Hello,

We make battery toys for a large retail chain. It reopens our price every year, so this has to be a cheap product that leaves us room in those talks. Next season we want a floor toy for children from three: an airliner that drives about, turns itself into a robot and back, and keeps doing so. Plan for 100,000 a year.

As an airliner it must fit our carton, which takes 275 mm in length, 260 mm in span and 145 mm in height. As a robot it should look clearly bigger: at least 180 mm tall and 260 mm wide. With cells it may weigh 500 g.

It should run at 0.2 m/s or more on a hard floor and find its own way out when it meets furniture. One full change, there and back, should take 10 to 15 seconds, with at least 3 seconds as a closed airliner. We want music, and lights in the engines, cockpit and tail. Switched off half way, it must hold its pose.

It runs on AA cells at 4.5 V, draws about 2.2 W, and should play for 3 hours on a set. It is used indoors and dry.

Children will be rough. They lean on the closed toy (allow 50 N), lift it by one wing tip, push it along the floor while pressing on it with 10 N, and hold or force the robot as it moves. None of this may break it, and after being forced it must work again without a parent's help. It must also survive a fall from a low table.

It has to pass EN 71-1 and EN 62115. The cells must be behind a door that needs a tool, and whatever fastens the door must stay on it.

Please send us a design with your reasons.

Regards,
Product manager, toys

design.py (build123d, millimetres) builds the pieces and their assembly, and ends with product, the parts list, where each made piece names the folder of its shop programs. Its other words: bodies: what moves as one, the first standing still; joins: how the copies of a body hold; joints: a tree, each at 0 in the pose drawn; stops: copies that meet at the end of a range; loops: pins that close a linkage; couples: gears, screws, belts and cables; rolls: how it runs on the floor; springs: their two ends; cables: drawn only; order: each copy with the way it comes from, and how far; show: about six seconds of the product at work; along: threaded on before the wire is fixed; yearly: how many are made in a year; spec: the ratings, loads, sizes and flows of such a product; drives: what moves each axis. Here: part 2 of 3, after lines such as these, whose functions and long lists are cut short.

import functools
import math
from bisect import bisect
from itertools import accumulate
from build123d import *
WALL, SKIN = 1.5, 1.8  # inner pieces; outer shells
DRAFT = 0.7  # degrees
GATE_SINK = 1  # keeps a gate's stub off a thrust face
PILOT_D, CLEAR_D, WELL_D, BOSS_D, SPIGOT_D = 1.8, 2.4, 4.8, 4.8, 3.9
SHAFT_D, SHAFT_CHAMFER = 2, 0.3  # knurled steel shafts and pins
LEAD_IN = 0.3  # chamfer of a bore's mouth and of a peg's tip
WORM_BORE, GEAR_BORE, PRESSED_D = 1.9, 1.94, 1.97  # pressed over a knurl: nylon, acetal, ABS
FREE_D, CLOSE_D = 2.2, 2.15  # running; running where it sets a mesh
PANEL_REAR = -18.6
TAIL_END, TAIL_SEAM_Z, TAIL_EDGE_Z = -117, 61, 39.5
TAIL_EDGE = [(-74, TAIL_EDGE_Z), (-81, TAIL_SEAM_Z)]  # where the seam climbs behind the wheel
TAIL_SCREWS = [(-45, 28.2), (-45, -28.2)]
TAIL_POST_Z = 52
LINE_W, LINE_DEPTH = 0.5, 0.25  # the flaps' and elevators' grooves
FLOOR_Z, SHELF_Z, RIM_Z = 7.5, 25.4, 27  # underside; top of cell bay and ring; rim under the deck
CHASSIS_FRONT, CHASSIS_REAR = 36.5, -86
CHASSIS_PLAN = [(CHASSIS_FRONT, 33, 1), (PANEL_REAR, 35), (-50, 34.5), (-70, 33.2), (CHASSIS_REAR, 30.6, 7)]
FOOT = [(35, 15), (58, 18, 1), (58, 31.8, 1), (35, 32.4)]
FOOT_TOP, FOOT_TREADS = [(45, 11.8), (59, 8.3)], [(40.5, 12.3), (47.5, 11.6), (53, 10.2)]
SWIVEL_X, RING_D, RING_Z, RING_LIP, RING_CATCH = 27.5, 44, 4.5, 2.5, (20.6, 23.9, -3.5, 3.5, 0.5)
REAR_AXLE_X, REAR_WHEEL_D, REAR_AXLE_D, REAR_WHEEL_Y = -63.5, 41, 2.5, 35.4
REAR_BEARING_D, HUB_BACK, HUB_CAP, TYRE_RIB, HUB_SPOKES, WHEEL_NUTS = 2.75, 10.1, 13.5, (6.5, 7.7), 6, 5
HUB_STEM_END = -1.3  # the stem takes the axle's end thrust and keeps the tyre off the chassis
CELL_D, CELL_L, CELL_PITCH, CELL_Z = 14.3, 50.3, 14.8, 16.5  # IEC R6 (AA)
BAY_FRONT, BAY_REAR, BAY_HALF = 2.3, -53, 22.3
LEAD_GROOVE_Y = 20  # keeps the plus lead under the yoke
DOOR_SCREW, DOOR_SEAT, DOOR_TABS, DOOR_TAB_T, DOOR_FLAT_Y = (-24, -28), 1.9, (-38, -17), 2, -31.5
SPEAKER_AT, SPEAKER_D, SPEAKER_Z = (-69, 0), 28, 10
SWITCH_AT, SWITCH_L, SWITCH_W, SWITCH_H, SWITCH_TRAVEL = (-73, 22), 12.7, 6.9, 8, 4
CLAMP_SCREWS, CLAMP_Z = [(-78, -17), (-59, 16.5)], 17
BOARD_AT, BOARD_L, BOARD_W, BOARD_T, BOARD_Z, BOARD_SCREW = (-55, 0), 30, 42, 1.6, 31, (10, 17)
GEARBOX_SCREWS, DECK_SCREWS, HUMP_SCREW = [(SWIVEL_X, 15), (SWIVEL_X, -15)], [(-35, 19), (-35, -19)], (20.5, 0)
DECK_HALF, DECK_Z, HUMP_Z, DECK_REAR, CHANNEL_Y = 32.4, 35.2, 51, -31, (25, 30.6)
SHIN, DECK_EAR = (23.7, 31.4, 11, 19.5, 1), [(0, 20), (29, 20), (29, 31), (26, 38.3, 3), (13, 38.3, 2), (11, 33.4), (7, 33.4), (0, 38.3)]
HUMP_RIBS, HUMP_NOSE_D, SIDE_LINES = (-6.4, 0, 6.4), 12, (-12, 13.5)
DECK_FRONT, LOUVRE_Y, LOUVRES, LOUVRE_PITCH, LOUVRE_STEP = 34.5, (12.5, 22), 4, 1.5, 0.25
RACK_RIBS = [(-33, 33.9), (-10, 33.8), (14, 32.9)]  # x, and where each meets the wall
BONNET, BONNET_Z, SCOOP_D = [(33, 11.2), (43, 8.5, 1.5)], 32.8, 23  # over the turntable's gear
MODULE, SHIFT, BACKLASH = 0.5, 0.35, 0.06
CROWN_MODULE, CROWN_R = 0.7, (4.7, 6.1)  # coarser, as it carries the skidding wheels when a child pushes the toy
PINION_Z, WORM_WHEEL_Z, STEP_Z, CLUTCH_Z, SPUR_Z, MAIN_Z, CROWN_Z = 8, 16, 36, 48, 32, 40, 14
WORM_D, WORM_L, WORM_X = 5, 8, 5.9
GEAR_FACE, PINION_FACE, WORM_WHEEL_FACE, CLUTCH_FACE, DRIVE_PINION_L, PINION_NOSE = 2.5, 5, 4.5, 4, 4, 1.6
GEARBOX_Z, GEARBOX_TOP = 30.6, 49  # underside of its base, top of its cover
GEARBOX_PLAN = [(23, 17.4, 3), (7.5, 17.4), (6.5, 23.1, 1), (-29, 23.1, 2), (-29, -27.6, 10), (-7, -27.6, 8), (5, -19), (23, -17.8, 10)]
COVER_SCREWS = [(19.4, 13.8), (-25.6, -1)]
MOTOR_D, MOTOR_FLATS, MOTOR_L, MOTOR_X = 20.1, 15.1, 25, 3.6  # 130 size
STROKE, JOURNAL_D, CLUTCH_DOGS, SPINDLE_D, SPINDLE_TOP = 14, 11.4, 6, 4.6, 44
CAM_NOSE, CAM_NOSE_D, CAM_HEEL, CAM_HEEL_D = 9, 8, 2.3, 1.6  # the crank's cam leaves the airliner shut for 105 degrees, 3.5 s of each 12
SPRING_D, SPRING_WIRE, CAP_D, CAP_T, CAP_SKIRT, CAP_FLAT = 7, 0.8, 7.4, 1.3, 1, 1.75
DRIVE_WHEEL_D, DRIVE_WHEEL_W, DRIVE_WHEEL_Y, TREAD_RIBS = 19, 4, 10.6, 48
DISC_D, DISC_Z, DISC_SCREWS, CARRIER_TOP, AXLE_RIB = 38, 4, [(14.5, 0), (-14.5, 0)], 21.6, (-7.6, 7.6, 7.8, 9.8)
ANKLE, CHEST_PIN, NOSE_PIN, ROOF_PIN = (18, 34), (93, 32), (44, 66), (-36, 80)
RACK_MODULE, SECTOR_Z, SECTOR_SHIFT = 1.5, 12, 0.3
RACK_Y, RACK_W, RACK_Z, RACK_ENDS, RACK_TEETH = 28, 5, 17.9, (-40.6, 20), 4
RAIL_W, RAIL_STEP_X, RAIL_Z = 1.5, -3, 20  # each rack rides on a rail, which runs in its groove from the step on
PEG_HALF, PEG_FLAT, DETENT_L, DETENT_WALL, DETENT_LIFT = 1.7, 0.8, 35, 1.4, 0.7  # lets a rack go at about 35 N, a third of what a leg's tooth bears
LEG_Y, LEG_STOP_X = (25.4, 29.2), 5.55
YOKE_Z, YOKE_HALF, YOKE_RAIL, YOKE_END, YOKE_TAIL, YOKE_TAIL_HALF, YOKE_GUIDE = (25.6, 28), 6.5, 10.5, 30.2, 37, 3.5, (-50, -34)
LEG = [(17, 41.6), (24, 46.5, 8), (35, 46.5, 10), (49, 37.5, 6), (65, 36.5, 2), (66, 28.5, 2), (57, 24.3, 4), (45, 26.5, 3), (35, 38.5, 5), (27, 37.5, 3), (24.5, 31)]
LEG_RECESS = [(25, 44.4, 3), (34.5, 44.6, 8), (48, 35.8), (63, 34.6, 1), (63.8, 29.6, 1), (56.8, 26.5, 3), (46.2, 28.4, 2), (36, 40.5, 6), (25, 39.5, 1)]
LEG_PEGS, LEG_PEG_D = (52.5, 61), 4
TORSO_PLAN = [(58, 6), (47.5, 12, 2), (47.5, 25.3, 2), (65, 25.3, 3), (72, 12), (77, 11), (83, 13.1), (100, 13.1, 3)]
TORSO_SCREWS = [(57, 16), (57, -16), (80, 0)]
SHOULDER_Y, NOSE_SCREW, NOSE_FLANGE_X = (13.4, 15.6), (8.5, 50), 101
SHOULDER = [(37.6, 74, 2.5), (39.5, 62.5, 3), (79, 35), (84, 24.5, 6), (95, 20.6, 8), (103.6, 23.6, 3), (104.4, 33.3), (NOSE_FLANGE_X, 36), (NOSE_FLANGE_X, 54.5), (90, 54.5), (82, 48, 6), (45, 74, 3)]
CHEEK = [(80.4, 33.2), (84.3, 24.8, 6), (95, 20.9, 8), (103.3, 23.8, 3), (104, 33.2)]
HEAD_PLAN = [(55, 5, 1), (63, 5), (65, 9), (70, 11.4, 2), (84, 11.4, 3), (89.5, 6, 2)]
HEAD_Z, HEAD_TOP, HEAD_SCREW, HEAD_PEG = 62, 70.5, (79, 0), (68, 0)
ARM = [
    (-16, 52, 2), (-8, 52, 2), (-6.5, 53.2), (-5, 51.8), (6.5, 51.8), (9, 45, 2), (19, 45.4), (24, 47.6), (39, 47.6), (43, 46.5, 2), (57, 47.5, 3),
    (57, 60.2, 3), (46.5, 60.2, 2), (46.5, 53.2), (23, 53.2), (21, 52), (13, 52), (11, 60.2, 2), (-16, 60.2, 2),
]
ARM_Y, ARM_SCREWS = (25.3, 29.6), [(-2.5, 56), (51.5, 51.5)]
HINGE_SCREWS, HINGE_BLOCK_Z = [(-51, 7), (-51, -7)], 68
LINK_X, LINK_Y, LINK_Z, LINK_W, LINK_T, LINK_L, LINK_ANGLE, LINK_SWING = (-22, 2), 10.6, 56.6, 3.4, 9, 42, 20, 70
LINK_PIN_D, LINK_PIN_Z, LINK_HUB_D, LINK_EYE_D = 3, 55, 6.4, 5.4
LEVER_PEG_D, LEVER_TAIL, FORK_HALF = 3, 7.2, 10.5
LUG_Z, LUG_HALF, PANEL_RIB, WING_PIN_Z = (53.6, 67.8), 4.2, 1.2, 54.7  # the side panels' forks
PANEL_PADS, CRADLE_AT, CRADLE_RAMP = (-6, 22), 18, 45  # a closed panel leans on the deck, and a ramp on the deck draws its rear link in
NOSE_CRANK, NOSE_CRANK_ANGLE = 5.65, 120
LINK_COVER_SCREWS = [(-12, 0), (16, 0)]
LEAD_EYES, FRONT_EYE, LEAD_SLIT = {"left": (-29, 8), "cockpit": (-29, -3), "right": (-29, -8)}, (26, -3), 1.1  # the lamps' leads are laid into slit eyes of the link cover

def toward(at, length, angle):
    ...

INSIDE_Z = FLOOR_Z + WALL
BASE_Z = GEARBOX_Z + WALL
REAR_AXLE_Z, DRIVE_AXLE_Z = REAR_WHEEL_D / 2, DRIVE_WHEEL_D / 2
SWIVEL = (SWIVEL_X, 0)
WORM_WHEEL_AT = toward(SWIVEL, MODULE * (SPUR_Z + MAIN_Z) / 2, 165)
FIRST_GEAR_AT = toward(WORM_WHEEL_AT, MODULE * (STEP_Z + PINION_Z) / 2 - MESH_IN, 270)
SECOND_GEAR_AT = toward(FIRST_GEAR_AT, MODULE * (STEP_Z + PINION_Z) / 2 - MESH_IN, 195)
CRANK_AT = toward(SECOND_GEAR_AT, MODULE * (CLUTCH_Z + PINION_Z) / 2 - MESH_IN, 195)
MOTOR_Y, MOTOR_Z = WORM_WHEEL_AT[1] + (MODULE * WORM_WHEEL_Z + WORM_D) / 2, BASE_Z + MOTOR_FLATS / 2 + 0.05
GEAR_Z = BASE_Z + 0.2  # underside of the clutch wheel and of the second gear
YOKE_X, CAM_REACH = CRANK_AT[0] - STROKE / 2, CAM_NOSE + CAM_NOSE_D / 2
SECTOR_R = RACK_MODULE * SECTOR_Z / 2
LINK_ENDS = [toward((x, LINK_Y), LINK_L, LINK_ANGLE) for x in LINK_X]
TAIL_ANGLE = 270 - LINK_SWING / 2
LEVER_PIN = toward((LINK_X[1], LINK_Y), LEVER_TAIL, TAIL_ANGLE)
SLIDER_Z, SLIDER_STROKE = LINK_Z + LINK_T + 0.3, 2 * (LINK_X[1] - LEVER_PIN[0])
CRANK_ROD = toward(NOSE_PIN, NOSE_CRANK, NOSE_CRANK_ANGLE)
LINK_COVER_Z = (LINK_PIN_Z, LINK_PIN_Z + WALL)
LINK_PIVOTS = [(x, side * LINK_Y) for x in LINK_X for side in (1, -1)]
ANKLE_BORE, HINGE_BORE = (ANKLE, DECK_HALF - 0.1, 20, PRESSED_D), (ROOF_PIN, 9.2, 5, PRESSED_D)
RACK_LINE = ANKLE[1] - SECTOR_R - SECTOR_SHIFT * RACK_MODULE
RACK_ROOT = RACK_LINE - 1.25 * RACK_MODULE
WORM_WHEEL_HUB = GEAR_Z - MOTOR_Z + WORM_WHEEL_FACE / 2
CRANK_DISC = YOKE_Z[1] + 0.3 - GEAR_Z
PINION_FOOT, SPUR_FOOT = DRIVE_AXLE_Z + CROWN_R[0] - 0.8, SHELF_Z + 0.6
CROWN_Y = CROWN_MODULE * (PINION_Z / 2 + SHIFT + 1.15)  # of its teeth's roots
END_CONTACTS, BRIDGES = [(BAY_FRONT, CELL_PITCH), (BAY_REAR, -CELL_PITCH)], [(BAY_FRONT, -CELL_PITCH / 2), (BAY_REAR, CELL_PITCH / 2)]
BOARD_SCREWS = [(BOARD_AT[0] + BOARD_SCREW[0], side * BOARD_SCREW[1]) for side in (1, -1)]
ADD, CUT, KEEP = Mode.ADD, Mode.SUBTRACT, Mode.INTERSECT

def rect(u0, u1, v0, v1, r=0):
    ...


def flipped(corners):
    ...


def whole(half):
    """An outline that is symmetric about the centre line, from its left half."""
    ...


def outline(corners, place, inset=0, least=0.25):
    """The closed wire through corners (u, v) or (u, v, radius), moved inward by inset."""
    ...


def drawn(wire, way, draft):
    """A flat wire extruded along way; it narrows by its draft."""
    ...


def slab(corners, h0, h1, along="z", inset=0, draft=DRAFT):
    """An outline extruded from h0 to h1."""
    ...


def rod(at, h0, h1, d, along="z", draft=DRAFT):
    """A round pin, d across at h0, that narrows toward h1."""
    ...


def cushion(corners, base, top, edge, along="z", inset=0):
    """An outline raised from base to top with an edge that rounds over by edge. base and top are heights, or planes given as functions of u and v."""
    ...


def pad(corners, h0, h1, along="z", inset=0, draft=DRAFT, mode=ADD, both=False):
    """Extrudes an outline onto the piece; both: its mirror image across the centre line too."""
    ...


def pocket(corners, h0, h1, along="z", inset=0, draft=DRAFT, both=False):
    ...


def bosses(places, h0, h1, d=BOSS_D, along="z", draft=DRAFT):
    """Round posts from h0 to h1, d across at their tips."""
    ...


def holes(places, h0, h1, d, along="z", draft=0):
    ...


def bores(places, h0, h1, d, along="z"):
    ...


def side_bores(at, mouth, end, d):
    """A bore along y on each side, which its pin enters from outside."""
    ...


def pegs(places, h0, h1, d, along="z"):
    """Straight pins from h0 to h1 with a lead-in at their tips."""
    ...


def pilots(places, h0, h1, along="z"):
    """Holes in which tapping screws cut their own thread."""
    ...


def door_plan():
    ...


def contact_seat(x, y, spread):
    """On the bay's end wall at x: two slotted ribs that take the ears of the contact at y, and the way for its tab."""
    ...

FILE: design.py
def make_chassis():
    bay, plan = rect(BAY_REAR, BAY_FRONT, -BAY_HALF, BAY_HALF), whole(CHASSIS_PLAN)
    with BuildPart() as chassis:
        pad(plan, FLOOR_Z, TAIL_SEAM_Z, draft=0.5)
        pocket(plan, TAIL_SEAM_Z, INSIDE_Z, inset=1.7, draft=0.5)
        pocket([(PANEL_REAR, RIM_Z), (45, RIM_Z), (45, 70), (-95, 70), (-95, TAIL_SEAM_Z - 0.05), *((x - 0.1, z - 0.05) for x, z in TAIL_EDGE[::-1]), (PANEL_REAR - 0.7, TAIL_EDGE_Z - 0.05)], -40, 40, "y", draft=0)
        # feet, with their treads
        for foot in (FOOT, flipped(FOOT)):
            slope = lambda wall: slab([(30, 0), (60, 0), *((x, z - wall) for x, z in FOOT_TOP[::-1]), (30, FOOT_TOP[0][1] - wall)], -40, 40, "y", draft=0)
            add([slab(foot, FLOOR_Z, 14) & slope(0), slab(foot, FLOOR_Z, 3, draft=1)])
            add(slab(foot, 2, 14, inset=WALL) & slope(WALL) & slab(rect(CHASSIS_FRONT + 0.5, 60, -40, 40), 0, 14), mode=CUT)
        for x, z in FOOT_TREADS:
            pad(rect(x - 1.2, x + 1.2, 20, 30, 0.5), z - 1.2, z, draft=0, both=True)
        # ring round the turntable
        lip = SHELF_Z - RING_LIP
        add([rod(SWIVEL, FLOOR_Z, lip, RING_D, draft=0.5), rod(SWIVEL, lip, SHELF_Z, RING_D - 0.7, draft=4), rod(SWIVEL, FLOOR_Z, RING_Z, RING_D, draft=1)])
        catch = [(SWIVEL_X + x, y, r) for x, y, r in rect(*RING_CATCH)]
        pad(catch, FLOOR_Z, lip)
        pocket(rect(SWIVEL_X + RING_D / 2 - 0.2, SWIVEL_X + RING_D / 2 + 0.8, -2.3, 2.3), lip, lip - 2.5, draft=0)
        holes([SWIVEL], 2, SHELF_Z - WALL, RING_D - 2.9, draft=DRAFT)
        pad(whole([(CHASSIS_FRONT - 1, BONNET[0][1] - 0.7), BONNET[1]]), SHELF_Z, RIM_Z, draft=0)
        pocket(whole([(30, BONNET[0][1] + 0.8), BONNET[1]]), RIM_Z, SHELF_Z, inset=WALL, draft=0)
        bosses([SWIVEL], SHELF_Z, SPUR_FOOT - 0.2, 5, draft=0)  # the main shaft's lower bearing
        bores([SWIVEL], SHELF_Z - WALL, RIM_Z, CLOSE_D)
        # cell bay for three AA cells, and the door's seat
        pad(rect(BAY_REAR - 0.3, BAY_FRONT + 0.3, -BAY_HALF, BAY_HALF), FLOOR_Z, SHELF_Z, inset=-1.55, draft=0.5)
        pad(door_plan(), INSIDE_Z, INSIDE_Z + WALL, inset=-1.4, draft=0)
        pocket(door_plan(), FLOOR_Z, INSIDE_Z, inset=-0.2, draft=0)
        pocket(bay, INSIDE_Z, SHELF_Z - WALL, inset=-0.13, draft=0.5)
        pad(rect(BAY_REAR + 10, BAY_FRONT - 10, CELL_PITCH / 2 - 0.7, CELL_PITCH / 2 + 0.7), SHELF_Z - WALL, CELL_Z + 3.4, both=True)
        for x in DOOR_TABS:
            pocket(rect(x - 2.75, x + 2.75, BAY_HALF - 1, BAY_HALF + 4.4), INSIDE_Z, INSIDE_Z + DOOR_TAB_T + 0.3, draft=0)
            pocket(rect(x - 2.75, x + 2.75, BAY_HALF, BAY_HALF + 1.7), FLOOR_Z, INSIDE_Z, draft=0)
        pad(rect(-32, BAY_FRONT + 0.5, LEAD_GROOVE_Y - 1.6, BAY_HALF + 0.5), SHELF_Z - WALL, SHELF_Z - WALL - 0.7, draft=0)
        pocket(rect(-30.5, BAY_FRONT + 2, LEAD_GROOVE_Y - 0.55, LEAD_GROOVE_Y + 0.55), SHELF_Z, SHELF_Z - 1.1, draft=0)
        for places, spread in ((END_CONTACTS, 0), (BRIDGES, CELL_PITCH / 2)):
            for x, y in places:
                contact_seat(x, y, spread)
        # seats, posts and guides
        for rear, front, top in ((TAIL_SCREWS[0][0], RAIL_STEP_X + 1, RACK_Z - 0.1), (RAIL_STEP_X, CHASSIS_FRONT - 1, RAIL_Z)):
            pad(rect(rear, front, RACK_Y - RAIL_W / 2, RACK_Y + RAIL_W / 2), INSIDE_Z, top, inset=-0.08, draft=0.5, both=True)
        for x, wall in RACK_RIBS:
            pad(rect(x - 0.75, x + 0.75, 23, wall), INSIDE_Z, RACK_Z - 1, both=True)
        pad(rect(*YOKE_GUIDE, YOKE_TAIL_HALF + 0.25, YOKE_TAIL_HALF + 0.25 + WALL), SHELF_Z, YOKE_Z[1] - 0.5, draft=0, both=True)
        bosses(TAIL_SCREWS, INSIDE_Z, TAIL_POST_Z, 7.4, draft=0.5)
        pad(rect(TAIL_SCREWS[0][0] - 3.3, TAIL_SCREWS[0][0] + 3.3, TAIL_SCREWS[0][1], 33.8), INSIDE_Z, TAIL_EDGE_Z - 0.5, draft=0.6, both=True)
        pad(rect(TAIL_SCREWS[0][0] - 3.2, TAIL_SCREWS[0][0] + 3.2, BAY_HALF + 1.3, TAIL_SCREWS[0][1]), INSIDE_Z, SHELF_Z, draft=0.6, both=True)
        holes(TAIL_SCREWS, FLOOR_Z, TAIL_POST_Z - WALL, WELL_D + 0.7, draft=0.5)
        holes(TAIL_SCREWS, TAIL_POST_Z - 2, TAIL_POST_Z, CLEAR_D)
        bosses(GEARBOX_SCREWS + DECK_SCREWS, SHELF_Z, GEARBOX_Z)
        pegs(DECK_SCREWS, GEARBOX_Z, BASE_Z - 0.05, SPIGOT_D)  # these locate the gearbox
        bosses(BOARD_SCREWS, SHELF_Z, BOARD_Z)
        bosses(CLAMP_SCREWS, INSIDE_Z, CLAMP_Z)
        for places, top in ((GEARBOX_SCREWS, GEARBOX_Z), (DECK_SCREWS, BASE_Z), (BOARD_SCREWS, BOARD_Z), (CLAMP_SCREWS, CLAMP_Z)):
            pilots(places, top, top - 5.7)
        bosses([DOOR_SCREW], INSIDE_Z, INSIDE_Z + DOOR_SEAT + WALL, 10.8, draft=0)
        bosses([DOOR_SCREW], INSIDE_Z + DOOR_SEAT, RACK_Z - 0.1)
        holes([DOOR_SCREW], INSIDE_Z, INSIDE_Z + DOOR_SEAT, 7.9)
        pilots([DOOR_SCREW], INSIDE_Z + DOOR_SEAT, RACK_Z)
        bosses([SPEAKER_AT], INSIDE_Z, SPEAKER_Z + 1.6, SPEAKER_D + 2.6, draft=0)
        holes([SPEAKER_AT], SPEAKER_Z + 1.6, SPEAKER_Z, SPEAKER_D + 0.3)
        holes([SPEAKER_AT], SPEAKER_Z, INSIDE_Z, SPEAKER_D - 4)
        holes([SPEAKER_AT] + [toward(SPEAKER_AT, r, 360 * k / n) for r, n in ((4.7, 6), (9.4, 12)) for k in range(n)], FLOOR_Z, INSIDE_Z, 3)
        switch = rect(SWITCH_AT[0] - SWITCH_L / 2, SWITCH_AT[0] + SWITCH_L / 2, SWITCH_AT[1] - SWITCH_W / 2, SWITCH_AT[1] + SWITCH_W / 2)
        pad(switch, INSIDE_Z, INSIDE_Z + 3, inset=-1.3, draft=0)
        pocket(switch, INSIDE_Z + 3, INSIDE_Z, inset=-0.1, draft=0)
        pocket(rect(SWITCH_AT[0] - 4.5, SWITCH_AT[0] + 4.5, SWITCH_AT[1] - 2, SWITCH_AT[1] + 2), FLOOR_Z, INSIDE_Z, draft=0)
        holes([(REAR_AXLE_X, REAR_AXLE_Z)], -40, 40, REAR_BEARING_D, "y")
    return chassis.part


def make_door():
    with BuildPart() as door:
        pad(door_plan(), FLOOR_Z, INSIDE_Z, draft=0)
        for x in DOOR_TABS:
            pad([(BAY_HALF - 2.2, INSIDE_Z), (BAY_HALF + 3.7, INSIDE_Z), (BAY_HALF + 3.7, INSIDE_Z + DOOR_TAB_T), (BAY_HALF + 0.4, INSIDE_Z + DOOR_TAB_T)], x - 2.5, x + 2.5, "x", draft=0)
        pad(rect(BAY_REAR + 1, BAY_FRONT - 1, 0.2 - BAY_HALF, 1.3 - BAY_HALF), INSIDE_Z, INSIDE_Z + 3, draft=0)  # stiffens the screw's edge
        for k in range(3):  # finger grip
            pocket(rect(DOOR_SCREW[0] - 7, DOOR_SCREW[0] + 7, 2.5 * k - 18, 2.5 * k - 16.8, 0.5), FLOOR_Z, FLOOR_Z + 0.4, draft=0)
        bosses([DOOR_SCREW], INSIDE_Z, INSIDE_Z + DOOR_SEAT, 7.4, draft=0)
        pocket(rect(DOOR_SCREW[0] - 5, DOOR_SCREW[0] + 5, DOOR_FLAT_Y - 2, DOOR_FLAT_Y), FLOOR_Z, INSIDE_Z + DOOR_SEAT, draft=0)  # for a fingernail
        holes([DOOR_SCREW], FLOOR_Z, FLOOR_Z + DOOR_SEAT, WELL_D)
        holes([DOOR_SCREW], FLOOR_Z, INSIDE_Z + DOOR_SEAT, PILOT_D)  # the screw's thread is driven through once, and then keeps it in
    return door.part


def clamp_plan():
    (ax, ay), (bx, by), (sx, sy) = *CLAMP_SCREWS, SWITCH_AT
    return [(ax - 3, ay - 3, 2.5), (ax + 4, ay - 3, 2.5), (bx + 3.5, -7, 2), (bx + 3.5, by + 3, 2.5), (sx + 7.5, sy + 4, 1), (sx - 7.5, sy + 4, 1), (ax - 3, 0)]


def make_clamp():
    """Holds the speaker by its rim and the switch by its back."""
    with BuildPart() as clamp:
        pad(clamp_plan(), CLAMP_Z, CLAMP_Z + WALL, draft=0)
        bosses([toward(SPEAKER_AT, SPEAKER_D / 2 - 1.1, a) for a in (0, 125, 235)], CLAMP_Z, SPEAKER_Z + 1.1, 2)
        pocket(rect(SWITCH_AT[0] - 5.8, SWITCH_AT[0] + 5.8, SWITCH_AT[1] - 1.5, SWITCH_AT[1] + 1.5, 0.5), CLAMP_Z, CLAMP_Z + WALL, draft=0)
        holes(CLAMP_SCREWS, CLAMP_Z, CLAMP_Z + WALL, CLEAR_D)
        holes([(SPEAKER_AT[0] - 7, SPEAKER_AT[1])], CLAMP_Z, CLAMP_Z + WALL, 6)  # the speaker's wires
    return clamp.part


def deck_lug(x, y):
    return [(DECK_REAR + 1, y - 3.3), (DECK_REAR + 1, y + 3.3), (x - 3.3, y + 3.3, 3), (x - 3.3, y - 3.3, 3)]


def deck_windows():
    """In the deck's rear wall: the wires' way, and one under each lug for the gearbox base; under its walls, the yoke's way."""
    spans = [(-0.5, 14, HUMP_Z - WALL - 0.1), *((y - 3.9, y + 3.9, BASE_Z) for _, y in DECK_SCREWS)]
    yoke = slab(rect(DECK_REAR - 1.1, LEG_STOP_X + 0.5, -YOKE_END - 0.35, YOKE_END + 0.35), RIM_Z, YOKE_Z[1] + 0.4, draft=3)
    return [yoke, *(slab(rect(DECK_REAR - 1.1, DECK_REAR + 3, y0, y1), RIM_Z, top, draft=3) for y0, y1, top in spans)]


def link_cradle():
    """The weight of the top draws the left rear link down this ramp as the roof shuts, which takes up the linkage's play. The wing lamp's leads pass on its open side."""
    half, foot, top = LINK_W / 2 + 0.1, HUMP_Z - 0.5, LINK_Z + 3
    ramp = lambda z: half + (z - LINK_Z) * math.tan(math.radians(CRADLE_RAMP))
    post = slab(rect(CRADLE_AT - 1.1, CRADLE_AT + 1.1, ramp(foot), ramp(top) + 0.9), foot, top)
    slope = slab([(ramp(foot), top), (ramp(foot), foot), (ramp(top), top)], CRADLE_AT - 2, CRADLE_AT + 2, "x", draft=0)
    return Pos(LINK_X[0], LINK_Y) * Rot(0, 0, LINK_ANGLE) * (post - slope)


def make_deck():
    inner, outer = CHANNEL_Y
    rear, front, hump, shin = rect(DECK_REAR, 1.5, -DECK_HALF, DECK_HALF, 1), rect(-3, DECK_FRONT, -inner, inner, 1), rect(-4, 25.4, -inner, inner, 5), rect(*SHIN)
    with BuildPart() as deck:
        pad(rear, RIM_Z, HUMP_Z, draft=0.5)
        pad(front, RIM_Z, DECK_Z, draft=0.5)
        pad(hump, DECK_Z, HUMP_Z, inset=0.2, draft=0.5)
        pad(shin, DECK_Z, DECK_Z + 5, both=True)
        add(slab(whole(BONNET), RIM_Z, BONNET_Z, draft=12) - rod(SWIVEL, BONNET_Z, BONNET_Z - 0.6, SCOOP_D, draft=45))
        for y in HUMP_RIBS:
            add(slab(rect(23, 28.2, y - 2.6, y + 2.6), DECK_Z, HUMP_Z) & slab([(22, 30), (29, 30), (29, HUMP_Z - 7), (22, HUMP_Z)], -12, 12, "y", draft=0))
        bosses([HUMP_SCREW], DECK_Z, HUMP_Z, HUMP_NOSE_D)
        for k in range(1, LOUVRES + 1):  # louvres, stepped so that they draw
            pad(rect(DECK_FRONT - 1, DECK_FRONT + k * LOUVRE_STEP, *LOUVRE_Y), RIM_Z, DECK_Z - k * LOUVRE_PITCH, both=True)
        ear = slab(DECK_EAR, -40, 40, "y", draft=0)
        add([slab(rect(-1, 30, side * outer, side * (DECK_HALF - 0.1)), RIM_Z, 40, draft=0.5) & ear for side in (1, -1)])
        for x in SIDE_LINES:
            pocket(rect(x - LINE_W, x + LINE_W, DECK_HALF - 0.45, DECK_HALF + 1), HUMP_Z, RIM_Z + 2, draft=0.5, both=True)
        pocket(rear, RIM_Z, HUMP_Z - WALL, inset=WALL, draft=0.5)
        pocket(front, RIM_Z, DECK_Z - WALL, inset=WALL, draft=0.5)
        pocket(hump, DECK_Z - WALL, HUMP_Z - WALL, inset=WALL + 0.1, draft=0.5)
        pocket(shin, DECK_Z - WALL, DECK_Z + 3.5, inset=WALL, both=True)
        pocket(whole([(30, BONNET[0][1] + 0.8), BONNET[1]]), RIM_Z, 31, inset=WALL, draft=12)
        pad(rect(0.5, LEG_STOP_X, LEG_Y[0] + 1.2, LEG_Y[1] - 0.8), RIM_Z, HUMP_Z - WALL, draft=0.5, both=True)  # these stop the legs when the standing robot is pushed back
        pad(rect(ANKLE[0] - 3, ANKLE[0] + 3, inner - 3.8, inner - 1.2), HUMP_Z - 1, ANKLE[1] - 3, draft=0.5, both=True)
        add([link_cradle(), link_cradle().mirror(Plane.XZ)])
        add(deck_windows(), mode=CUT)
        for at in DECK_SCREWS:
            pad(deck_lug(*at), BASE_Z, BASE_Z + WALL, draft=0)
        bosses([HUMP_SCREW], HUMP_Z - WALL, GEARBOX_TOP, 6, draft=0)
        holes([HUMP_SCREW], HUMP_Z, HUMP_Z - 0.6, WELL_D)
        holes(DECK_SCREWS + [HUMP_SCREW], RIM_Z, HUMP_Z, CLEAR_D)
        side_bores(*ANKLE_BORE)
    return deck.part


# ---------------------------------------------------------------- gears
def gear_outline(count, shift=0.0, module=MODULE, z=0):
    """Involute teeth of 20 degrees, the first on +x."""
    angle = math.radians(20)
    pitch = module * count / 2
    base, root, tip = pitch * math.cos(angle), pitch - module * (1.25 - shift), pitch + module * (0.9 + shift)
    involute = lambda a: math.tan(a) - a
    half = lambda r: math.degrees((module * (math.pi / 2 + 2 * shift * math.tan(angle)) - BACKLASH) / (2 * pitch) + involute(angle) - involute(math.acos(base / max(r, base))))
    point = lambda r, a: (*toward((0, 0), r, a), z)
    flank, edges = (max(root, base), (max(root, base) + tip) / 2, tip), []
    for k in range(count):
        a, step = 360 * k / count, 360 / count
        for side in (-1, 1):
            edges.append(Edge.make_three_point_arc(*(point(r, a + side * half(r)) for r in flank)))
            edges += [Edge.make_line(point(root, a + side * half(root)), point(base, a + side * half(base)))] if base > root else []
        edges += [Edge.make_line(point(tip, a - half(tip)), point(tip, a + half(tip))), Edge.make_line(point(root, a + half(root)), point(root, a + step - half(root)))]
    return Wire(edges)


def teeth(count, shift, z0, z1, module=MODULE):
    extrude(Face(gear_outline(count, shift, module, z0)), z1 - z0, (0, 0, 1))


def meshed(at, phase, count, other_at, other_count):
    """The angle of the first tooth of a gear at other_at that meshes with the gear at at."""
    way = math.degrees(math.atan2(other_at[1] - at[1], other_at[0] - at[0]))
    return (way + 180 + ((way - phase) * count / 360 + 0.5) * 360 / other_count) % (360 / other_count)


def ring_pocket(z0, z1, inner, outer):
    add(rod((0, 0), z0, z1, outer, draft=0) - rod((0, 0), z0, z1, inner, draft=0), mode=CUT)


def make_worm():
    pitch, root, tip = math.pi * MODULE, WORM_D / 2 - 1.25 * MODULE, WORM_D / 2 + 0.9 * MODULE
    half = lambda r: pitch / 4 + 0.03 + (r - WORM_D / 2) * math.tan(math.radians(20))
    section = Wire.make_polygon([(r, 0, side * half(r)) for r, side in ((root, -1), (tip + 0.1, -1), (tip + 0.1, 1), (root, 1))])
    groove = Solid.sweep(Face(section), Wire([Edge.make_helix(pitch, pitch, WORM_D / 2)]), is_frenet=True)
    with BuildPart() as worm:  # one start, right-handed; the groove passes +x at z = 0
        with Locations(Rot(0, 0, 45)):
            Cylinder(tip, WORM_L, align=(Align.CENTER, Align.CENTER, Align.MIN))
        for k in range(-1, 6):
            add(Pos(0, 0, k * pitch) * groove, mode=CUT, clean=False)
        holes([(0, 0)], 0, WORM_L, WORM_BORE)
    return worm.part


def make_worm_wheel():
    with BuildPart() as gear:
        teeth(WORM_WHEEL_Z, 0, 0, WORM_WHEEL_FACE)
        teeth(PINION_Z, SHIFT, WORM_WHEEL_FACE, WORM_WHEEL_FACE + 4)
        bosses([(0, 0)], 0, WORM_WHEEL_HUB, 4.4)
        pocket(rect(0, 3, -0.95, 0.95), WORM_WHEEL_HUB, WORM_WHEEL_HUB + GATE_SINK, draft=0)
        holes([(0, 0)], WORM_WHEEL_HUB, -1, FREE_D, draft=DRAFT)
        holes([(0, 0)], -1, 10, GEAR_BORE)
    return gear.part


def shaft_gear(count, at_hub):
    """A spur gear that is pressed on its shaft, which goes in at the hub's end or at the face."""
    hub = GEARBOX_Z - 0.2 - SPUR_FOOT
    with BuildPart() as gear:
        teeth(count, 0, 0, GEAR_FACE)
        bosses([(0, 0)], GEAR_FACE, hub, 5, draft=0)
        ring_pocket(GEAR_FACE, 1.4, 5.6, MODULE * count - 4)
        bores([(0, 0)], *((hub, 0) if at_hub else (0, hub)), GEAR_BORE)
    return gear.part


def make_spur_gear():
    return shaft_gear(SPUR_Z, True)


def make_main_gear():
    return shaft_gear(MAIN_Z, False)


def make_step_gear():
    with BuildPart() as gear:
        teeth(PINION_Z, SHIFT, 0, PINION_FACE)
        teeth(STEP_Z, -SHIFT, PINION_FACE, PINION_FACE + GEAR_FACE)
        bores([(0, 0)], 0, 10, CLOSE_D)
    return gear.part


def clutch_dogs(z, grow=0):
    """Radial dogs with flanks of 45 degrees, which ride out of their grooves at about 0.28 N m (0.2 greased, 0.39 dry)."""
    dog = slab([(-1.2 - grow, z), (1.2 + grow, z), (0.4, z + 0.8 + grow), (-0.4, z + 0.8 + grow)], 3.1 - 10 * grow, 5.2 + 10 * grow, "x", draft=0)
    return [Rot(0, 0, 360 * k / CLUTCH_DOGS) * dog for k in range(CLUTCH_DOGS)]


def make_clutch_wheel():
    with BuildPart() as gear:
        teeth(CLUTCH_Z, -SHIFT, 0, CLUTCH_FACE)
        ring_pocket(CLUTCH_FACE, 2, 8.4, 19.5)
        add(clutch_dogs(0, 0.03), mode=CUT)
        bores([(0, 0)], 0, CLUTCH_FACE, SPINDLE_D + 0.25)
    return gear.part


def make_crank():
    """Its cam is a round nose with a web that ends in a heel beside the axis: the heel eases the body off its rest and back, the nose does the lift."""
    foot, tip = YOKE_Z[0] + 0.1 - GEAR_Z, CAM_HEEL - CAM_HEEL_D / 2
    web = whole([(tip, CAM_HEEL_D / 2 - 0.2, 0.7), (CAM_NOSE - 1, CAM_NOSE_D / 2 - 0.7)])
    with BuildPart() as crank:  # z = 0 is the clutch's face
        bosses([(0, 0)], CRANK_DISC, CRANK_DISC + 2, 2 * CAM_REACH + 0.6, draft=0)
        pegs([(0, 0)], CRANK_DISC + 2, 0, JOURNAL_D)
        add(rod((0, 0), 0, SPINDLE_TOP - GEAR_Z, SPINDLE_D, draft=0.5))
        add(clutch_dogs(0))
        holes([(0, 0)], CRANK_DISC, -1.8, 8)
        pad(web, -1.7, foot, draft=0.5)
        pegs([(CAM_NOSE, 0)], CRANK_DISC, foot, CAM_NOSE_D)
        holes([(CAM_NOSE, 0)], foot, CRANK_DISC, CAM_NOSE_D - 3.6)
        pocket(rect(CAP_FLAT, 3, -2, 2), SPINDLE_TOP - GEAR_Z, SPINDLE_TOP - GEAR_Z - CAP_SKIRT - 0.2, draft=0)  # keys the cap, so that no drag reaches its screw
        pilots([(0, 0)], SPINDLE_TOP - GEAR_Z, 1.5)
    return crank.part


def make_clutch_cap():
    """Seats the clutch spring, and is the crank's upper journal; z = 0 is the spindle's end."""
    with BuildPart() as cap:
        bosses([(0, 0)], -CAP_SKIRT, CAP_T, CAP_D, draft=0)
        holes([(0, 0)], -CAP_SKIRT, 0, SPINDLE_D - 0.1)
        pad(rect(CAP_FLAT + 0.05, 2.5, -1.8, 1.8), -CAP_SKIRT, 0, draft=0)
        holes([(0, 0)], 0, CAP_T, CLEAR_D)
    return cap.part


def make_drive_pinion():
    with BuildPart() as gear:  # pressed on until its nose is flush with the shaft's end
        teeth(PINION_Z, SHIFT, 0, DRIVE_PINION_L - 1, CROWN_MODULE)
        bosses([(0, 0)], DRIVE_PINION_L - 1, DRIVE_PINION_L, 7.6, draft=0)
        bosses([(0, 0)], 0, -PINION_NOSE, 3.8, draft=0)
        bores([(0, 0)], DRIVE_PINION_L, -PINION_NOSE, GEAR_BORE)
    return gear.part


def crown_section(radius):
    """A crown tooth at a radius: the rack tooth that rolls there on the pinion. Its pressure angle, and so its root, grows outward."""
    usual, pinion, rolling = math.radians(20), CROWN_MODULE * PINION_Z / 2, radius * PINION_Z / CROWN_Z
    angle, pitch = math.acos(pinion * math.cos(usual) / rolling), 2 * math.pi * radius / CROWN_Z
    gap = 2 * rolling * (CROWN_MODULE * (math.pi / 2 + 2 * SHIFT * math.tan(usual)) / (2 * pinion) + math.tan(usual) - usual - math.tan(angle) + angle) + 2 * BACKLASH
    half = lambda z: (pitch - gap) / 2 + (CROWN_Y - z - rolling) * math.tan(angle)
    top, flank = 1.95 * CROWN_MODULE, 0.25 * CROWN_MODULE
    return Wire.make_polygon([(radius, y, z) for z, y in whole([(-0.1, half(flank)), (flank, half(flank)), (top, half(top))])])


def make_crown_gear():
    tooth = Solid.make_loft([crown_section(r) for r in (CROWN_R[0], sum(CROWN_R) / 2, CROWN_R[1])], ruled=True)
    with BuildPart() as gear:  # z = 0 is the teeth's root
        with PolarLocations(0, CROWN_Z):
            add(tooth)
        add(rod((0, 0), -1, 2, 2 * CROWN_R[1], draft=0), mode=KEEP)
        bosses([(0, 0)], 0, -1.6, 2 * CROWN_R[1], draft=0)
        bosses([(0, 0)], -1.6, CROWN_Y + 0.2 - AXLE_RIB[2], 4.6)
        bosses([(0, 0)], 0, 1.5, 3.8, draft=0)
        bores([(0, 0)], 1.5, -6, GEAR_BORE)
    return gear.part


def motor_cradles():
    return [rect(MOTOR_X + 0.1, MOTOR_X + 1.6, MOTOR_Y - 4.6, MOTOR_Y + 4.6), rect(MOTOR_X - MOTOR_L - 1.7, MOTOR_X - MOTOR_L - 0.1, MOTOR_Y - 7, MOTOR_Y + 7)]


def motor_seats():
    at = (MOTOR_Y, MOTOR_Z)
    return [rod(at, MOTOR_X, MOTOR_X + 2, 6.25, "x", 0), rod(at, MOTOR_X - MOTOR_L, MOTOR_X - MOTOR_L - 2, 10.1, "x", 0)]


def make_gearbox_base():
    with BuildPart() as base:
        pad(GEARBOX_PLAN, GEARBOX_Z, BASE_Z, draft=0)
        pad(rect(12, 31, -18.4, 18.4, 3), GEARBOX_Z, BASE_Z, draft=0)
        pad([(-28, 15.7), (-28, 22.3), (DECK_SCREWS[0][0] - 3.3, 22.3, 3), (DECK_SCREWS[0][0] - 3.3, 15.7, 3)], GEARBOX_Z, BASE_Z, draft=0)
        pad([(-20, -15.7), (-20, -22.3), (DECK_SCREWS[0][0] - 3.3, -22.3, 3), (DECK_SCREWS[0][0] - 3.3, -15.7, 3)], GEARBOX_Z, BASE_Z, draft=0)
        for cradle in motor_cradles():
            pad(cradle, BASE_Z, MOTOR_Z - 0.05)
        add(motor_seats(), mode=CUT)
        bosses([FIRST_GEAR_AT], BASE_Z, GEAR_Z + PINION_FACE - 0.2, 4.4)
        bosses([SWIVEL], BASE_Z, DECK_Z - WALL - 0.3, 4.6, draft=0)
        bores([FIRST_GEAR_AT], GEAR_Z + PINION_FACE - 0.2, GEARBOX_Z, PRESSED_D)
        holes([SECOND_GEAR_AT], BASE_Z, GEARBOX_Z, PRESSED_D)  # this pin's own chamfer leads it in; the cover holds its other end
        bores([SWIVEL, WORM_WHEEL_AT], GEARBOX_Z, DECK_Z, CLOSE_D)
        holes([CRANK_AT], GEARBOX_Z, BASE_Z, JOURNAL_D + 0.2)
        holes(COVER_SCREWS + GEARBOX_SCREWS, GEARBOX_Z, BASE_Z, CLEAR_D)
        bores(DECK_SCREWS, GEARBOX_Z, BASE_Z, SPIGOT_D + 0.2)
    return base.part


def make_gearbox_cover():
    ceiling, gear_top = GEARBOX_TOP - WALL, GEAR_Z + PINION_FACE + GEAR_FACE + 0.2
    with BuildPart() as cover:
        pad(GEARBOX_PLAN, BASE_Z, GEARBOX_TOP, draft=0.5)
        pocket(GEARBOX_PLAN, BASE_Z, ceiling, inset=1.4, draft=0.5)
        pad(motor_cradles()[0], ceiling, MOTOR_Z + 0.05)
        add(motor_seats(), mode=CUT)
        pocket(rect(-30, MOTOR_X - MOTOR_L + 5.5, MOTOR_Y - 7.4, MOTOR_Y + 7.4), GEARBOX_TOP, MOTOR_Z + 7, draft=0)  # the motor's terminals
        bosses(COVER_SCREWS, ceiling, BASE_Z, BOSS_D)
        bosses([HUMP_SCREW], ceiling, GEARBOX_TOP - 7, 4.4)
        bosses([CRANK_AT], ceiling, SPINDLE_TOP - 0.6, 10)
        bosses([WORM_WHEEL_AT, SECOND_GEAR_AT], ceiling, 46.2, 4.6)
        bosses([FIRST_GEAR_AT], ceiling, gear_top + PINION_FACE, 4.6)
        bosses([toward(SECOND_GEAR_AT, 4.5, 120)], ceiling, gear_top, 3)
        holes([CRANK_AT], SPINDLE_TOP - 0.6, ceiling, CAP_D + 0.2, draft=0.5)
        bores([WORM_WHEEL_AT, SECOND_GEAR_AT], 46.2, ceiling + 0.5, CLOSE_D)
        bores([FIRST_GEAR_AT], gear_top + PINION_FACE, ceiling + 0.5, CLOSE_D)
        pilots(COVER_SCREWS, BASE_Z, BASE_Z + 10)
        pilots([HUMP_SCREW], GEARBOX_TOP, GEARBOX_TOP - 6)
    return cover.part


def about_peg(quarter):
    """An outline that is symmetric both ways about the yoke's peg, from its front left quarter."""
    return whole([(YOKE_X + u, v) for u, v in quarter] + [(YOKE_X - u, v) for u, v in quarter[::-1]])


def make_rack():
    """Two thin walls hold the yoke's peg between their bumps. A hand that forces the body spreads them, and the next stroke of the yoke clicks the peg back in."""
    pitch, tip, slope = math.pi * RACK_MODULE, RACK_LINE + 0.9 * RACK_MODULE, math.tan(math.radians(20))
    half = lambda z: pitch / 4 - 0.08 - (z - RACK_LINE) * slope
    wall, crest, seat = PEG_HALF + 0.1, PEG_HALF - DETENT_LIFT, PEG_FLAT + DETENT_LIFT + 0.1
    with BuildPart() as rack:  # y = 0 is its middle
        pad(rect(RACK_ENDS[0], 2 * YOKE_X - RACK_ENDS[0], -wall - DETENT_WALL, wall + DETENT_WALL), RACK_ROOT, RACK_Z, draft=0.5)
        pad(rect(YOKE_X, RACK_ENDS[1], -RACK_W / 2, RACK_W / 2), RACK_ROOT, RACK_Z, draft=0.5)
        for k in range(RACK_TEETH):
            x = ANKLE[0] - k * pitch
            pad([(x - half(RACK_ROOT), RACK_ROOT), (x + half(RACK_ROOT), RACK_ROOT), (x + half(tip), tip), (x - half(tip), tip)], -RACK_W / 2, RACK_W / 2, "y", draft=0)
        pocket(about_peg([(DETENT_L / 2, wall), (seat + 2.7, wall), (seat + 0.5, crest), (seat, crest), (PEG_FLAT, wall)]), RACK_Z, RACK_ROOT, draft=0.5)
        pocket(rect(RAIL_STEP_X - 1, RACK_ENDS[1] + 1, -RAIL_W / 2, RAIL_W / 2), RACK_Z, RAIL_Z + 0.05, inset=-0.2, draft=2)
    return rack.part


def make_yoke():
    """The cam drives it to and fro; a peg at each end takes a rack along, and its tail keeps it square."""
    x, y, slot = YOKE_X, CRANK_AT[1], CAM_REACH - STROKE / 2 + 0.1
    rear = [(-YOKE_HALF, YOKE_END), (-YOKE_HALF, 9), (-YOKE_RAIL, YOKE_TAIL_HALF), (-YOKE_TAIL, YOKE_TAIL_HALF, 1.5), (-YOKE_TAIL, -YOKE_TAIL_HALF, 1.5), (-YOKE_RAIL, -YOKE_TAIL_HALF, 1), (-YOKE_RAIL, -23), (-YOKE_HALF, -YOKE_END)]
    front = [(YOKE_HALF, -YOKE_END), (YOKE_RAIL, -23), (YOKE_RAIL, -3), (YOKE_HALF, 6), (YOKE_HALF, YOKE_END)]
    peg = [(u, v + RACK_Y) for u, v in about_peg([(PEG_FLAT + 1, PEG_HALF - 1), (PEG_FLAT, PEG_HALF)])]
    with BuildPart() as yoke:
        pad([(x + u, *rest) for u, *rest in rear + front], *YOKE_Z, draft=0)
        pocket(rect(x - slot, x + slot, y - CAM_REACH - 0.3, y + CAM_REACH + 0.3, CAM_NOSE_D / 2), *YOKE_Z, draft=0)
        pad(rect(x - 3, x + 3, RACK_Y - PEG_HALF - 0.1, RACK_Y + PEG_HALF + 0.1), YOKE_Z[0], RACK_ROOT + 0.2, draft=0, both=True)
        pad(peg, RACK_ROOT + 0.2, RACK_Z + 0.6, draft=0.5, both=True)
        pad(peg, RACK_Z + 0.6, RACK_Z + 0.6 - LEAD_IN, inset=0.04, draft=45, both=True)
    return yoke.part


# ---------------------------------------------------------------- turntable and wheels
def make_turntable():
    with BuildPart() as carrier:
        add(rod((0, 0), DRIVE_AXLE_Z, CARRIER_TOP, DISC_D))
        holes([(0, 0)], DRIVE_AXLE_Z, CARRIER_TOP - WALL, DISC_D - 2.4, draft=DRAFT)
        bosses([(0, 0)], CARRIER_TOP, SHELF_Z - WALL - 0.05, 4.6, draft=0)  # it swivels on the main shaft, and carries the toy on this small face
        add(rod((0, 0), CARRIER_TOP, SHELF_Z - WALL - 0.9, 31, draft=0) - rod((0, 0), CARRIER_TOP, SHELF_Z, 28.6, draft=0))  # meets the chassis only when a hand pushes the toy along
        pad(rect(*AXLE_RIB), CARRIER_TOP - WALL, DRIVE_AXLE_Z, both=True)
        bosses(DISC_SCREWS, CARRIER_TOP - WALL, DISC_Z + 3.7, 4.4)
        pilots(DISC_SCREWS, DISC_Z + 3.7, CARRIER_TOP - 3)
        bosses([(0, 0)], CARRIER_TOP - WALL, PINION_FOOT + DRIVE_PINION_L + 0.5, 4.6, draft=0)
        bores([(0, 0)], PINION_FOOT + DRIVE_PINION_L + 0.5, SHELF_Z, CLOSE_D)
        holes([(0, DRIVE_AXLE_Z)], -11, 11, FREE_D, "y")
    return carrier.part


def make_turntable_cover():
    with BuildPart() as cover:
        add(rod((0, 0), DRIVE_AXLE_Z, DISC_Z, DISC_D, draft=1))
        fillet(cover.edges().group_by(Axis.Z)[0], 0.8)
        add(rod((0, DRIVE_AXLE_Z), -9.8, 9.8, 15, "y", 0) & slab(rect(-9, 9, -10, 10), 0, DISC_Z + 1, draft=0))  # axle tunnel
        holes([(0, 0)], DRIVE_AXLE_Z, DISC_Z + 1.3, DISC_D - 2.4, draft=1)
        holes([(0, DRIVE_AXLE_Z)], -7.8, 7.8, 2 * CROWN_R[1] + 0.6, "y")
        pad(rect(*AXLE_RIB), DISC_Z + 1.3, DRIVE_AXLE_Z, both=True)
        add([slab(rect(-9.3, 9.3, side * (DRIVE_WHEEL_Y - 0.6), side * DISC_D), DISC_Z, DISC_Z + 1.3, draft=0) & rod((0, 0), 0, 9, DISC_D - 3.2, draft=0) for side in (1, -1)], mode=CUT)
        bosses(DISC_SCREWS, DISC_Z + 1.3, DISC_Z + 3.7, 7.6, draft=0)
        holes(DISC_SCREWS, DISC_Z, DISC_Z + 2.2, 5.2)
        holes(DISC_SCREWS, DISC_Z, DRIVE_AXLE_Z, CLEAR_D)
        holes([(0, DRIVE_AXLE_Z)], -11, 11, FREE_D, "y")
    return cover.part


def make_drive_wheel():
    r = DRIVE_WHEEL_D / 2
    tread = [toward((0, 0), radius, 360 * (k + share) / TREAD_RIBS) for k in range(TREAD_RIBS) for radius, share in ((r, -0.2), (r, 0.2), (r - 0.4, 0.5))]
    with BuildPart() as wheel:
        pad(tread, 0, DRIVE_WHEEL_W, draft=0.5)
        bosses([(0, 0)], 0, -0.6, 5, draft=0)
        ring_pocket(DRIVE_WHEEL_W, DRIVE_WHEEL_W - 1.2, 5, 15)
        ring_pocket(0, 1.2, 5, 15)
        bores([(0, 0)], -0.6, DRIVE_WHEEL_W, PRESSED_D)
    return wheel.part

def make_rear_tyre():
    r = REAR_WHEEL_D / 2
    with BuildPart() as tyre:  # z points outboard
        with BuildSketch(Plane.XZ):
            with BuildLine():
                Polyline((r - 0.9, 10.6), (r - 0.6, 8), (r, TYRE_RIB[1]), (r, TYRE_RIB[0]), (r - 0.6, 6.2), (r - 0.9, 2.4))
                ThreePointArc((r - 0.9, 2.4), (r - 1.15, 1.1), (r - 1.7, 0))
                Polyline((r - 1.7, 0), (r - 2.6, 0), (r - 2.75, 10.4), (16, 12.4), (13.9, 12.2), (13.8, 8.6), (4.2, 8.6), (4.1, 3), (2.7, 3), (2.76, HUB_BACK), (12.2, HUB_BACK), (12.4, 13.4))
                ThreePointArc((12.4, 13.4), (16.4, 13.9), (r - 0.9, 10.6))
            make_face()
        revolve(axis=Axis.Z)
    return tyre.part


def make_rear_hub():
    with BuildPart() as hub:
        bosses([(0, 0)], HUB_BACK, 12.6, 24.2, draft=0)
        add(rod((0, 0), HUB_BACK, HUB_STEM_END, 5.45, draft=0.5))
        holes([(0, 0)], 12.6, 11.7, 21.6)
        bosses([(0, 0)], 11.7, 12.5, 10, draft=0)
        bosses([(0, 0)], 12.5, HUB_CAP, 3.6, draft=0)
        bosses([toward((0, 0), 3.5, 360 * k / WHEEL_NUTS) for k in range(WHEEL_NUTS)], 12.5, 13.2, 1.6, draft=0)
        with PolarLocations(0, HUB_SPOKES):
            add(slab([(6.2, -1.7, 0.6), (10, -3.2, 0.6), (10, 3.2, 0.6), (6.2, 1.7, 0.6)], 10, 13, draft=0), mode=CUT)
        holes([(0, 0)], HUB_STEM_END, 3.6, REAR_AXLE_D + 0.15, draft=DRAFT)
        holes([(0, 0)], 3.6, 10.6, REAR_AXLE_D - 0.04)
    return hub.part


# ---------------------------------------------------------------- the robot, face down under the nose
@functools.cache
def make_leg_left():
    inner, outer = LEG_Y
    sector = Plane((ANKLE[0], inner, ANKLE[1]), x_dir=(1, 0, 0), z_dir=(0, -1, 0)) * Rot(0, 0, 180 / SECTOR_Z) * gear_outline(SECTOR_Z, SECTOR_SHIFT, RACK_MODULE)
    toothed = Face(sector) & Face(outline([ANKLE, *(toward(ANKLE, 20, a) for a in (150, 225, 300))], lambda x, z: Vector(x, inner, z)))
    with BuildPart() as leg:
        add(drawn(toothed.outer_wire(), Vector(0, CHANNEL_Y[1] - 0.4 - inner, 0), 0.5))  # as wide as the rack
        add(rod(ANKLE, inner, outer, 2 * SECTOR_R - (2.3 - 2 * SECTOR_SHIFT) * RACK_MODULE, "y", 0.5))
        pad(LEG, inner, outer, "y", draft=0.5)
        bosses([ANKLE], outer, CHANNEL_Y[1] - 0.2, 6, "y", 0)
        pocket(LEG_RECESS, outer, outer - 1.6, "y", draft=0)
        bosses([(x, CHEST_PIN[1]) for x in LEG_PEGS], inner, inner - 4.5, LEG_PEG_D - 0.05, "y", 0.5)
        holes([(x, CHEST_PIN[1]) for x in LEG_PEGS], inner - 4.5, inner + 0.5, 1.9, "y", DRAFT)
        bores([ANKLE], CHANNEL_Y[1] - 0.2, inner, FREE_D, "y")
    return leg.part


def make_leg_right():
    return mirror(make_leg_left(), Plane.XZ)


def torso_bores():
    """The seats of the legs' pegs, and the chest pin's bearing."""
    return [rod((x, CHEST_PIN[1]), side * 22, side * 27, LEG_PEG_D, "y", 0) for x in LEG_PEGS for side in (1, -1)] + [rod(CHEST_PIN, -15, 15, FREE_D, "y", 0)]


def torso_half(way):
    """The hollow body that both halves of the torso share: way is 1 for the back and -1 for the front."""
    z = CHEST_PIN[1]
    add(cushion(whole(TORSO_PLAN), z, z + 7 * way, 1.9))
    pocket(whole(TORSO_PLAN), z, z + 5.5 * way, inset=1.6, draft=4)
    pad(rect(CHEST_PIN[0] - 3.5, CHEST_PIN[0] + 3.5, 9.6, 12), z + 5.6 * way, z, both=True)
    add(torso_bores(), mode=CUT)


def make_torso_front():
    z = CHEST_PIN[1]
    with BuildPart() as torso:
        torso_half(-1)
        pad([(50.5, 14), (50.5, 22.5), (60, 22.5), (63, 18), (60, 14)], z - 7, z - 8.4, draft=25, both=True)  # thigh plates
        pad(whole([(61, 2.5), (66, 7), (70, 7)]), z - 7, z - 8.2, draft=25)  # buckle
        for x in (73, 77, 81):  # belly plates
            pad(rect(x - 1.5, x + 1.5, 0.8, 8), z - 7, z - 7.8, draft=20, both=True)
        pad([(85, 0.8), (87, 10), (97, 10), (97, 0.8)], z - 7, z - 8.2, draft=25, both=True)  # chest plates
        bosses(TORSO_SCREWS, z - 5.5, z + 1.5, BOSS_D)
        pilots(TORSO_SCREWS, z + 1.5, z - 5)
    return torso.part


def make_torso_back():
    z = CHEST_PIN[1]
    with BuildPart() as torso:
        torso_half(1)
        bosses(TORSO_SCREWS, z + 5.5, z + 1.5, 7.4)
        holes(TORSO_SCREWS, z + 7, z + 3, WELL_D, draft=DRAFT)
        holes(TORSO_SCREWS, z, z + 4, CLEAR_D)
    return torso.part


@functools.cache
def make_shoulder_left():
    """Carries the nose: its arm reaches back to the roof, and its cheek shows under the nose."""
    inner, outer = SHOULDER_Y
    with BuildPart() as shoulder:
        pad(SHOULDER, inner, outer, "y", draft=0)
        add(cushion(CHEEK, outer, 23.6, 2.6, "y"))
        add(cushion(CHEEK, inner - 0.1, 22, 1.2, "y", 1.6) - rod(CHEST_PIN, 24, inner, 6, "y", 0.5), mode=CUT)
        pad(rect(NOSE_FLANGE_X - 2, NOSE_FLANGE_X + 0.05, 45.5, 54.5), inner, NOSE_SCREW[0] - 3.5, "y", draft=0.5)
        pocket(rect(CHEST_PIN[0] - 1.3, CHEST_PIN[0] + 1.3, CHEST_PIN[1] - 1.3, CHEST_PIN[1] + 3), 25, outer, "y")  # the pin's way in
        bores([CHEST_PIN], outer, inner, PRESSED_D, "y")
        bores([CRANK_ROD], inner, outer, PRESSED_D, "y")
        bores([NOSE_PIN], outer, inner, FREE_D, "y")
        holes([NOSE_SCREW], NOSE_FLANGE_X - 3, NOSE_FLANGE_X + 1, CLEAR_D, "x")
    return shoulder.part


def make_shoulder_right():
    return mirror(make_shoulder_left(), Plane.XZ)


def arm_notches(side=1):
    """Where an arm's rim passes over its panel's ribs."""
    return [slab(rect(x - LUG_HALF - 0.45, x + LUG_HALF + 0.45, 40, LUG_Z[0] + 0.15), side * ARM_Y[1], side * (ARM_Y[0] + WALL), "y", draft=3) for x, _ in LINK_ENDS]


@functools.cache
def make_arm_left():
    """Screwed inside the side panel, with its fist at the rear."""
    inner, outer = ARM_Y
    with BuildPart() as arm:
        pad(ARM, outer, inner, "y", draft=2)
        pocket(ARM, outer, inner + WALL, "y", inset=WALL, draft=2)
        for z in (54.1, 56.1, 58.1):  # fingers
            pocket(rect(-17, -11, z - 0.3, z + 0.3), inner, inner + 0.5, "y", draft=0)
        for x in (12.5, 15.5, 18.5):  # elbow
            pocket(rect(x - 0.5, x + 0.5, 46.8, 50.8), inner, inner + 0.5, "y", draft=0)
        pad([(27, 48.6), (44, 48.6), (44, 52.2), (27, 52.2)], inner, inner - 0.8, "y", draft=25)
        add(arm_notches(), mode=CUT)
        holes(ARM_SCREWS, inner, outer, CLEAR_D, "y")
    return arm.part


def make_arm_right():
    return mirror(make_arm_left(), Plane.XZ)


def make_head_back():
    with BuildPart() as head:
        add(cushion(whole(HEAD_PLAN), HEAD_Z, HEAD_TOP, 1.9))
        pocket(whole(HEAD_PLAN), HEAD_Z, HEAD_TOP - WALL, inset=WALL, draft=4)
        pegs([HEAD_PEG], HEAD_TOP, HEAD_TOP + 2.5, 2)
        holes([HEAD_SCREW], HEAD_Z, HEAD_TOP, CLEAR_D)
    return head.part


def make_head_front():
    face = HEAD_Z - 8
    with BuildPart() as head:  # the face looks down until the robot stands
        add(cushion(whole(HEAD_PLAN), HEAD_Z, face, 1.9))
        pocket(whole(HEAD_PLAN), HEAD_Z, face + WALL, inset=WALL, draft=4)
        pad(rect(72, 82, 8.3, 9.75), face + WALL, HEAD_Z + 1.5, draft=0.5, both=True)  # lips that find the back half
        pad(whole([(78, 1), (80.5, 9), (83, 9), (81, 1)]), face, face - 1.4, draft=15)  # brow
        pad(whole([(80, 1.2), (87.4, 2.2)]), face, face - 2.2, draft=12)  # crest
        pad(whole([(66.5, 2.5), (70, 6), (73.5, 6), (75.5, 1)]), face, face - 1.5, draft=25)  # mouth plate
        pocket([(76, 2), (77.2, 8), (79.4, 8), (77.5, 2)], face, face + 0.5, draft=0, both=True)  # eyes
        for x in (58, 60.5):  # neck rings
            pad(rect(x - 0.7, x + 0.7, -2.8, 2.8), face, face - 0.6, draft=0)
    return head.part


def make_hinge_block():
    x, z = ROOF_PIN
    with BuildPart() as block:
        pad(rect(HINGE_SCREWS[0][0] - 3.5, x + 3, -13, 13, 2), HINGE_BLOCK_Z, HINGE_BLOCK_Z + 2, draft=0)
        top = slab([(x - 4, 60), (x + 4, 60), (x + 4, z), (x + 2.5, z), (x + 2.5, z + 2.5, 2.4), (x - 2.5, z + 2.5, 2.4), (x - 2.5, z), (x - 4, z)], -12, 12, "y", draft=0)
        add([slab(rect(x - 2.55, x + 2.55, 5.8 * side, 9.2 * side), HINGE_BLOCK_Z + 2, z + 3, draft=0.5) & top for side in (1, -1)])
        holes(HINGE_SCREWS, HINGE_BLOCK_Z, HINGE_BLOCK_Z + 2, CLEAR_D)
        side_bores(*HINGE_BORE)
    return block.part


def link_bar():
    """A wing link along x from its pivot, deep enough to carry the toy by a wing; z = 0 is its underside."""
    pad(rect(0, LINK_L, -LINK_W / 2, LINK_W / 2), 0, LINK_T, draft=0.5)
    add([rod((0, 0), 0, LINK_T, LINK_HUB_D, draft=0.5), rod((LINK_L, 0), 0, LINK_T, LINK_EYE_D, draft=0.5)])


def link_bores():
    for at, d in (((0, 0), LINK_PIN_D - SHAFT_D + CLOSE_D), ((LINK_L, 0), CLOSE_D)):
        bores([at], LINK_T, 0, d)
        holes([at], LINK_T, LINK_T - 1.6, d + 0.08, draft=1.2)  # eases the core out


def make_wing_link():
    with BuildPart() as link:
        link_bar()
        link_bores()
    return link.part


@functools.cache
def make_wing_lever_left():
    angle = TAIL_ANGLE - LINK_ANGLE
    with BuildPart() as lever:
        link_bar()
        add(Rot(0, 0, angle) * slab(rect(0, LEVER_TAIL + LINK_W / 2, -LINK_W / 2, LINK_W / 2, 1.5), 0, LINK_T, draft=0.5))
        pegs([toward((0, 0), LEVER_TAIL, angle)], LINK_T, LINK_T + 2.5, LEVER_PEG_D)
        link_bores()
    return lever.part


def make_wing_lever_right():
    return mirror(make_wing_lever_left(), Plane.XZ)


def make_wing_slider():
    x, top = CRANK_ROD[0], SLIDER_Z + 2.2
    with BuildPart() as slider:
        pad(whole([(-25, 5, 2), (-9, 5), (-7, 6.6), (3, 6.6), (5, 5), (x + 3.1, 5, 1)]), SLIDER_Z, top, draft=0)
        fork = rect(x - 3.1, x + 3.1, -FORK_HALF, FORK_HALF)  # for the nose's crank rod
        pad(fork, SLIDER_Z, SLIDER_Z - 1.3, draft=0)
        pad(fork, SLIDER_Z, NOSE_PIN[1] + NOSE_CRANK + 1.4)
        # slot and notches have their play on the opening side, so that closing draws the side panels in as far as it can
        pocket(rect(x - 1.05, x + 1.25, -12, 12), NOSE_PIN[1] + NOSE_CRANK + 1.4, SLIDER_Z + 0.4, draft=0.5)
        pocket(rect(LEVER_PIN[0] - 1.7, LEVER_PIN[0] + 1.52, 1.6, 9, 1.2), SLIDER_Z, top, draft=0, both=True)  # the spine between them never leaves the roof's rib
        for sx, _ in LINK_COVER_SCREWS:
            pocket(rect(sx - SLIDER_STROKE - 2.7, sx + 2.7, -2.5, 2.5, 2.4), SLIDER_Z, top, draft=0)
    return slider.part


def make_link_cover():
    low, top = LINK_COVER_Z
    with BuildPart() as cover:
        pad(whole([(LINK_X[0] - 10, LINK_Y + 3.6, 3), (LINK_X[1] + 4, LINK_Y + 3.6, 3), (FRONT_EYE[0] + 4.5, 6, 2)]), low, top, draft=0)
        for x, _ in LINK_COVER_SCREWS:  # the slider runs on these
            pad(rect(x - 3, x + 3, 3.3, 4.7), top, SLIDER_Z - 0.15, both=True)
        pad(rect(LINK_COVER_SCREWS[1][0] - 3.5, LINK_COVER_SCREWS[1][0] + 3.5, 3, 4.8), low, HUMP_Z + 0.2, draft=0.5, both=True)  # these meet the deck when the closed roof is pressed
        bores(LINK_PIVOTS, top, low, LINK_PIN_D + 0.1)
        holes(LINK_COVER_SCREWS, low, top, CLEAR_D)
        holes([*LEAD_EYES.values(), FRONT_EYE], low, top, 3.2)
        for x, y in LEAD_EYES.values():
            pocket(rect(x - 5, x, y - LEAD_SLIT / 2, y + LEAD_SLIT / 2), low, top, draft=0)
        pocket(rect(FRONT_EYE[0] - LEAD_SLIT / 2, FRONT_EYE[0] + LEAD_SLIT / 2, FRONT_EYE[1] - 7, FRONT_EYE[1]), low, top, draft=0)
    return cover.part
